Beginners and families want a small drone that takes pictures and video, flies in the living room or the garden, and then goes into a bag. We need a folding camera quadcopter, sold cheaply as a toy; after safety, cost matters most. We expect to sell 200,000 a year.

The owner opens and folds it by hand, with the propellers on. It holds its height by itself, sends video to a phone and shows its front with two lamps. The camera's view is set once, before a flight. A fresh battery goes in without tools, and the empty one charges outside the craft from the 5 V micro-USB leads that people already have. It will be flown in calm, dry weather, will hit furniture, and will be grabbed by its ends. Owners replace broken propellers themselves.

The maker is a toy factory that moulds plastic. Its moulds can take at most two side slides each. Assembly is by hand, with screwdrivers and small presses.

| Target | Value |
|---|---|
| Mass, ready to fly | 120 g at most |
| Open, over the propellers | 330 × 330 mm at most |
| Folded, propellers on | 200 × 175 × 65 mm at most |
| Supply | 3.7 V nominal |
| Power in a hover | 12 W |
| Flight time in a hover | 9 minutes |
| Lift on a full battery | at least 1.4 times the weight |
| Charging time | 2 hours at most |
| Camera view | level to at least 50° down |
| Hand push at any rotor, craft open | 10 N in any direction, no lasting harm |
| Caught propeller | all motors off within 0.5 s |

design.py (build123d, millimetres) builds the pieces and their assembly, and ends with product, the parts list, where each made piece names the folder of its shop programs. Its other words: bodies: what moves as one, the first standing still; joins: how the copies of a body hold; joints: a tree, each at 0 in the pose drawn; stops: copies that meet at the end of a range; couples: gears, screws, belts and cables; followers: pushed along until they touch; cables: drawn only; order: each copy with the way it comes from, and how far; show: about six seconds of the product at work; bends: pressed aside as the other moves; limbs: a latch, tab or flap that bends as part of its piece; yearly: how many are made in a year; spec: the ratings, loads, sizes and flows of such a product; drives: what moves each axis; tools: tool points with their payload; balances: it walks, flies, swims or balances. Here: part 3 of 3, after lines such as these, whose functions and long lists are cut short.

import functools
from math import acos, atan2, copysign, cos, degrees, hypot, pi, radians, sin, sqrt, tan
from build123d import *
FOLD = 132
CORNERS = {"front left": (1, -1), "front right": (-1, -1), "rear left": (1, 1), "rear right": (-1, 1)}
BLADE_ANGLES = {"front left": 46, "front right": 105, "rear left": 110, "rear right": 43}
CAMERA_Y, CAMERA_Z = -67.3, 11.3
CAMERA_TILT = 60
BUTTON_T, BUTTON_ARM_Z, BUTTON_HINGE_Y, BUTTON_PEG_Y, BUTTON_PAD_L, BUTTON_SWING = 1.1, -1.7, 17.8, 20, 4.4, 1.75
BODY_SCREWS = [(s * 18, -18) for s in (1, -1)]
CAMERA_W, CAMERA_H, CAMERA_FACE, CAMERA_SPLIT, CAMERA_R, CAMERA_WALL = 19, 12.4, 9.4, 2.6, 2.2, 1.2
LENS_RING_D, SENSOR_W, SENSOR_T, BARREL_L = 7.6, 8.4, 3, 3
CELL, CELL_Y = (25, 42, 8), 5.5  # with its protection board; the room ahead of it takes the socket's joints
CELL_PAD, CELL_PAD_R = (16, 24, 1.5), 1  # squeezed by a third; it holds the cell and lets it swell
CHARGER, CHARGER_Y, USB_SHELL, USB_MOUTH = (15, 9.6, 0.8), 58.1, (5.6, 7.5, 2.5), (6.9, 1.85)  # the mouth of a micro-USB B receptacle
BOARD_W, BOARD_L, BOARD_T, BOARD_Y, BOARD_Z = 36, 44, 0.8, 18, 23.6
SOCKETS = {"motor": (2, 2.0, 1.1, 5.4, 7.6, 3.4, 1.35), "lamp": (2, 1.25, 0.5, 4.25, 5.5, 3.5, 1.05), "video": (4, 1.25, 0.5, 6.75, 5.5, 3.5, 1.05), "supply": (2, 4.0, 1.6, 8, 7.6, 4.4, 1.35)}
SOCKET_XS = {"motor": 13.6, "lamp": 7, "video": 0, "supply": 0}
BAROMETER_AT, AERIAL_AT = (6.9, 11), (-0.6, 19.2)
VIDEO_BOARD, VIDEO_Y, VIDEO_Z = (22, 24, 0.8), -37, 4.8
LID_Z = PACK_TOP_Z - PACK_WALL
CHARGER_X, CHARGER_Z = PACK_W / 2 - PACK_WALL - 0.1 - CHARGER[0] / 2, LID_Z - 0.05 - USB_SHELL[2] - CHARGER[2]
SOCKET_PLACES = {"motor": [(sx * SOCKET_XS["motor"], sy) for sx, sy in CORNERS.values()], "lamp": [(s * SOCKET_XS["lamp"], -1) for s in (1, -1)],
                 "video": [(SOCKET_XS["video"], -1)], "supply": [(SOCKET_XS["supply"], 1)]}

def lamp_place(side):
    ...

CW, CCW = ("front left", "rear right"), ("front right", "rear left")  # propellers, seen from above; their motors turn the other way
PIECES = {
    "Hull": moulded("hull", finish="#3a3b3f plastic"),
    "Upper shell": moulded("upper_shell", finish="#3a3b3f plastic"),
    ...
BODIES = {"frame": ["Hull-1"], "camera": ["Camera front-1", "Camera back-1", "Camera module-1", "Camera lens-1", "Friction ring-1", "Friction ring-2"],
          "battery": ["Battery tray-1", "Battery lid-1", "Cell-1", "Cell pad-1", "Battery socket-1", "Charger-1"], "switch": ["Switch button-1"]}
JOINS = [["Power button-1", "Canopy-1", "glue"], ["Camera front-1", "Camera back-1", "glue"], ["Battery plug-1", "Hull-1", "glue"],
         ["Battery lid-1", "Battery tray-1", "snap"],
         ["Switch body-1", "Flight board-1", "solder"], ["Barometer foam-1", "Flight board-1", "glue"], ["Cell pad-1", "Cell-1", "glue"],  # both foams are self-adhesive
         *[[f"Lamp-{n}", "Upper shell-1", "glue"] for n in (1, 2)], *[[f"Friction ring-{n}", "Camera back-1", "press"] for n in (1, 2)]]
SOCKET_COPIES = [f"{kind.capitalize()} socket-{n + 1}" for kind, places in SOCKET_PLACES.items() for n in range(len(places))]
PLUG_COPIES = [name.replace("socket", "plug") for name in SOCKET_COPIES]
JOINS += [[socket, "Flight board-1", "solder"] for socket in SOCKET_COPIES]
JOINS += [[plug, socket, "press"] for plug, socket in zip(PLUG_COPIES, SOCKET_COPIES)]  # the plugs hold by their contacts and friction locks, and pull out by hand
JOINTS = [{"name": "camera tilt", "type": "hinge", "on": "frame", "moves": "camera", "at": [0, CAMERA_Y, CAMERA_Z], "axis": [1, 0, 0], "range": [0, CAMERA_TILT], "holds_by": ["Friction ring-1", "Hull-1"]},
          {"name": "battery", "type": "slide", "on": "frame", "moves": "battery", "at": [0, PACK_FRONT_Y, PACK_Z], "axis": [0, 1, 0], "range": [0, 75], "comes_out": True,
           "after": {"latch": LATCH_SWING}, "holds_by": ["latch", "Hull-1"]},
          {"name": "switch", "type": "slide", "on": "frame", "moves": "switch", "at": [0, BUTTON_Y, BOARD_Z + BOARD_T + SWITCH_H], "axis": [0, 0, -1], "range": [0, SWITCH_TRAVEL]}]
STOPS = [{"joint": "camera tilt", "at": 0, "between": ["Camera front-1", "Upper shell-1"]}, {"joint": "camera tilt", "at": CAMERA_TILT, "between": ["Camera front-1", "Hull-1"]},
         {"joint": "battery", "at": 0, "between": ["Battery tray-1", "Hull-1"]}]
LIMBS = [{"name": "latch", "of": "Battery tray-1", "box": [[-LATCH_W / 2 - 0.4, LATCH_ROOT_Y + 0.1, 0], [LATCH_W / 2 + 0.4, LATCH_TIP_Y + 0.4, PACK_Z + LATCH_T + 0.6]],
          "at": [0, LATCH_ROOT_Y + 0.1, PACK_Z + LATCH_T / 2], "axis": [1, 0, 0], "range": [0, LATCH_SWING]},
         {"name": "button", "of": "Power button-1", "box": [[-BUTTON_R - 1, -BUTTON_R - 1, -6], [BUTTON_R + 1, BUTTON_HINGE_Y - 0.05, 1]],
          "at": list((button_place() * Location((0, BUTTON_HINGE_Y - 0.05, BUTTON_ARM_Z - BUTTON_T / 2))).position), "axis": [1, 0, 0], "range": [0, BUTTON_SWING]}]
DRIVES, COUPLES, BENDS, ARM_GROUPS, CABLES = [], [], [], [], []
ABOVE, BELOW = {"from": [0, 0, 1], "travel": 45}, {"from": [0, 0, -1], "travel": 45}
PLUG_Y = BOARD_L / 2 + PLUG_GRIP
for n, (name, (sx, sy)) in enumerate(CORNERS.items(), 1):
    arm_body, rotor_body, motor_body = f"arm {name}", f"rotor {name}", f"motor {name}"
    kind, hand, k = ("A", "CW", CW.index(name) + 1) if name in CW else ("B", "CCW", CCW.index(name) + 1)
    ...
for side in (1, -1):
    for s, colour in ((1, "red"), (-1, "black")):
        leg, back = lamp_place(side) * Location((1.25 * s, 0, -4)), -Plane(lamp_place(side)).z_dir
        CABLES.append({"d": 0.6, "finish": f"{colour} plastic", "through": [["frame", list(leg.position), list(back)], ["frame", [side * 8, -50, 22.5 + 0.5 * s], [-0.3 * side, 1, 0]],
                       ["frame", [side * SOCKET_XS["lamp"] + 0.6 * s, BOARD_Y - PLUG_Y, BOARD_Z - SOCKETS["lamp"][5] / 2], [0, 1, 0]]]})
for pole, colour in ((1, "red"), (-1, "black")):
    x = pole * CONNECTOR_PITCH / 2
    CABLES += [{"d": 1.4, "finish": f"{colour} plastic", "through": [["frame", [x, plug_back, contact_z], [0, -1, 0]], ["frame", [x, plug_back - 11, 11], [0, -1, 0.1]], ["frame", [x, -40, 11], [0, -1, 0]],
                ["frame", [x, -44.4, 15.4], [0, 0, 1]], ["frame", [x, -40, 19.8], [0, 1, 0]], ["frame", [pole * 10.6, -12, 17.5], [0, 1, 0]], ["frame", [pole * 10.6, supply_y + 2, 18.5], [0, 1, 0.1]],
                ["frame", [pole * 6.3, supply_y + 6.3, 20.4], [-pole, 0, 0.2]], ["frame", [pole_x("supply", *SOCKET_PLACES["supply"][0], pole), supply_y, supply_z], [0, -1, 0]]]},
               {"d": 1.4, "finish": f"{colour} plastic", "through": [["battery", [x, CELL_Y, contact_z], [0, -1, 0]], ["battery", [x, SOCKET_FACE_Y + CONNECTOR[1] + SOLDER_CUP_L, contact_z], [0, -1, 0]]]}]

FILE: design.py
for k, colour in enumerate(("red", "yellow", "black")):  # over the cell, beside its pad
    x, top = CELL_PAD[0] / 2 + 0.7 * (k + 1), LID_Z - 0.5
    CABLES.append({"d": 0.6, "finish": f"{colour} plastic", "through": [["battery", [x, CELL_Y, top - 3.6], [0, -1, 0]], ["battery", [x, CELL_Y - 2, top - 1.8], [0, 0, 1]], ["battery", [x, CELL_Y, top], [0, 1, 0]],
                   ["battery", [x, CELL_Y + CELL[1], top], [0, 1, 0]], ["battery", [CHARGER_X - 2 + 1.5 * k, CHARGER_Y - CHARGER[1] / 2 + 1, CHARGER_Z + CHARGER[2] + 0.3], [-0.3, 1, 0]]]})
video_top, video_back = VIDEO_Z + VIDEO_BOARD[2], VIDEO_Y + VIDEO_BOARD[1] / 2
CABLES += [{"d": 1.2, "finish": "grey plastic", "through": [["frame", [-6, video_back - 0.2, video_top + 1.2], [0, 1, 0]], ["frame", [-6, video_back + 3.6, video_top + 5], [0, 0, 1]],
            ["frame", [-8, video_back - 1, 14.2], [-0.4, -1, 0]], ["frame", [-15, -42, 15], [0, -1, 0.1]], ["frame", [0, -51, 20.5], [1, 0, 0]], ["frame", [13, -42, 24.5], [0, 1, 0.1]],
            ["frame", [3, -22, 24], [-0.4, 1, -0.1]], ["frame", [SOCKET_XS["video"], BOARD_Y - PLUG_Y, BOARD_Z - SOCKETS["video"][5] / 2], [0, 1, 0]]]},
           {"d": 0.3, "finish": "#c8781e plastic", "through": [["camera", [0, CAMERA_Y - CAMERA_FACE + 0.1 + BARREL_L + SENSOR_T, CAMERA_Z], [0, 1, 0]], ["camera", [0, CAMERA_Y + CAMERA_H / 2 + 0.5, CAMERA_Z], [0, 1, 0]],
            ["frame", [0, -55, 17.3], [0, 1, 0]], ["frame", [0, -52, 9], [0, 0.1, -1]], ["frame", [0, VIDEO_Y - VIDEO_BOARD[1] / 2 + 0.2, video_top + 0.7], [0, 1, 0]]]},
           {"d": 0.8, "finish": "black plastic", "through": [["frame", [7, VIDEO_Y + 3, video_top], [0, 0, 1]], ["frame", [12, VIDEO_Y + 6, 10], [1, 0.6, 0]], ["frame", [22.8, -20, 10], [0, 1, 0]], ["frame", [22.6, -8, 10], [0, 1, 0]]]},  # the two aerials
           {"d": 0.6, "finish": "white plastic", "through": [["frame", [AERIAL_AT[0], BOARD_Y + AERIAL_AT[1], BOARD_Z + BOARD_T + 0.3], [0, 1, 0]], ["frame", [0, 52, 23], [0, 1, 0]], ["frame", [10, 61, 23], [1, 0, 0]]]}]


def copies(name, count):
    return [f"{name}-{n + 1}" for n in range(count)]


def one_by_one(names, **way):
    return [{"put": [name], **way} for name in names]


ORDER = [*ARM_GROUPS,
         {"group": "camera", "steps": [{"put": ["Camera front-1"]}, {"put": ["Camera module-1", "Camera lens-1"], "from": [0, 1, 0], "travel": 15}, {"put": ["Camera back-1"], "from": [0, 1, 0], "travel": 15},
                                       {"put": ["Friction ring-1"], "from": [1, 0, 0], "travel": 8}, {"put": ["Friction ring-2"], "from": [-1, 0, 0], "travel": 8}]},
         {"group": "battery", "steps": [{"put": ["Battery tray-1"]}, {"put": ["Battery socket-1", "Cell-1", "Charger-1"], **ABOVE},  # these three come soldered to their leads
                                        *one_by_one(["Cell pad-1", "Battery lid-1"], **ABOVE)]},
         {"group": "board", "steps": [{"put": ["Flight board-1"]}, {"put": ["Switch body-1", "Switch button-1"], **ABOVE}, {"put": ["Barometer foam-1"], **ABOVE}, *one_by_one(SOCKET_COPIES, **BELOW)]},
         {"group": "canopy", "steps": [{"put": ["Canopy-1"]}, {"put": ["Power button-1"], **BELOW}]},
         {"group": "hull", "steps": [{"put": ["Hull-1"]}, {"put": ["Video board-1"], **ABOVE}, {"put": copies("Video screw", 2), **ABOVE}, {"put": ["Battery plug-1"], **ABOVE}, {"put": ["@camera"], **ABOVE}]},
         # from here the craft lies on its back, so that each arm stands on its post, held by its leaf, while the leads are plugged in and the hull closes it
         {"put": ["Upper shell-1"]}, *[{"put": [f"Lamp-{n}"], "path": [list(-5.5 * Plane(lamp_place(side)).z_dir), [0, 0, 20]]} for n, side in ((1, 1), (2, -1))],
         {"put": ["@canopy"], **ABOVE}, {"put": copies("Canopy screw", 4), **BELOW}, {"put": ["@board"], **BELOW}, {"put": copies("Board screw", 4), **BELOW},
         *one_by_one([f"@arm {name}" for name in CORNERS], **BELOW), *one_by_one(copies("Detent leaf", 4), **BELOW),
         *[{"put": [plug], "path": [[0, 6 * end, 0], [0, 0, -20]]} for plug, (_, end) in zip(PLUG_COPIES, sum(SOCKET_PLACES.values(), []))],
         {"put": ["@hull"], **BELOW}, {"put": copies("Pivot screw", 4) + copies("Body screw", len(BODY_SCREWS)), **BELOW}, {"put": copies("Spacer", 4), **ABOVE},
         {"put": copies("Propeller CW", 2) + copies("Propeller CCW", 2), **ABOVE}, {"put": copies("Propeller screw", 4), **ABOVE},
         {"put": ["@battery"], "from": [0, 1, 0], "travel": 90}]


def rotors(turns, fold=None):
    """All rotors so many turns on, each its own way. With a fold, the blades lie parallel at 45 degrees, and so pass each other."""
    moves = {f"rotor {name}": turns * (-360 if name in CW else 360) for name in CORNERS}
    if fold is not None:
        for name, (sx, sy) in CORNERS.items():
            moves[f"fold {name}"] = -sx * sy * fold
            moves[f"rotor {name}"] += 45 - BLADE_ANGLES[name] + sx * sy * fold
    return moves


product = {
    "name": "Folding camera quadcopter", "yearly": 200000, "balances": True,
    "pieces": PIECES, "bodies": BODIES, "joins": JOINS, "joints": JOINTS, "stops": STOPS, "couples": COUPLES, "drives": DRIVES, "limbs": LIMBS, "bends": BENDS,
    "followers": [{"joint": "switch", "between": ["Switch button-1", "button"], "toward": -1}],
    "tools": [{"on": "Camera front-1", "at": [0, CAMERA_Y - CAMERA_FACE, CAMERA_Z], "payload_kg": 0}],
    "cables": CABLES, "order": ORDER,
    "show": [{"move": {"button": BUTTON_SWING}, "seconds": 0.3}, {"move": {"button": 0}, "light": True, "seconds": 0.3},
             {"move": {**rotors(3), "camera tilt": CAMERA_TILT}, "seconds": 1.5, "steady": True}, {"move": {**rotors(6, 0), "camera tilt": 0}, "seconds": 1.5, "steady": True},
             {"move": rotors(6, FOLD), "seconds": 1.4}, {"move": rotors(6, 0), "seconds": 1.4}],
    "spec": {"grams": 120, "size": [None, None, 56], "volts": 3.7, "watts": 12, "run_hours": 0.15},
}
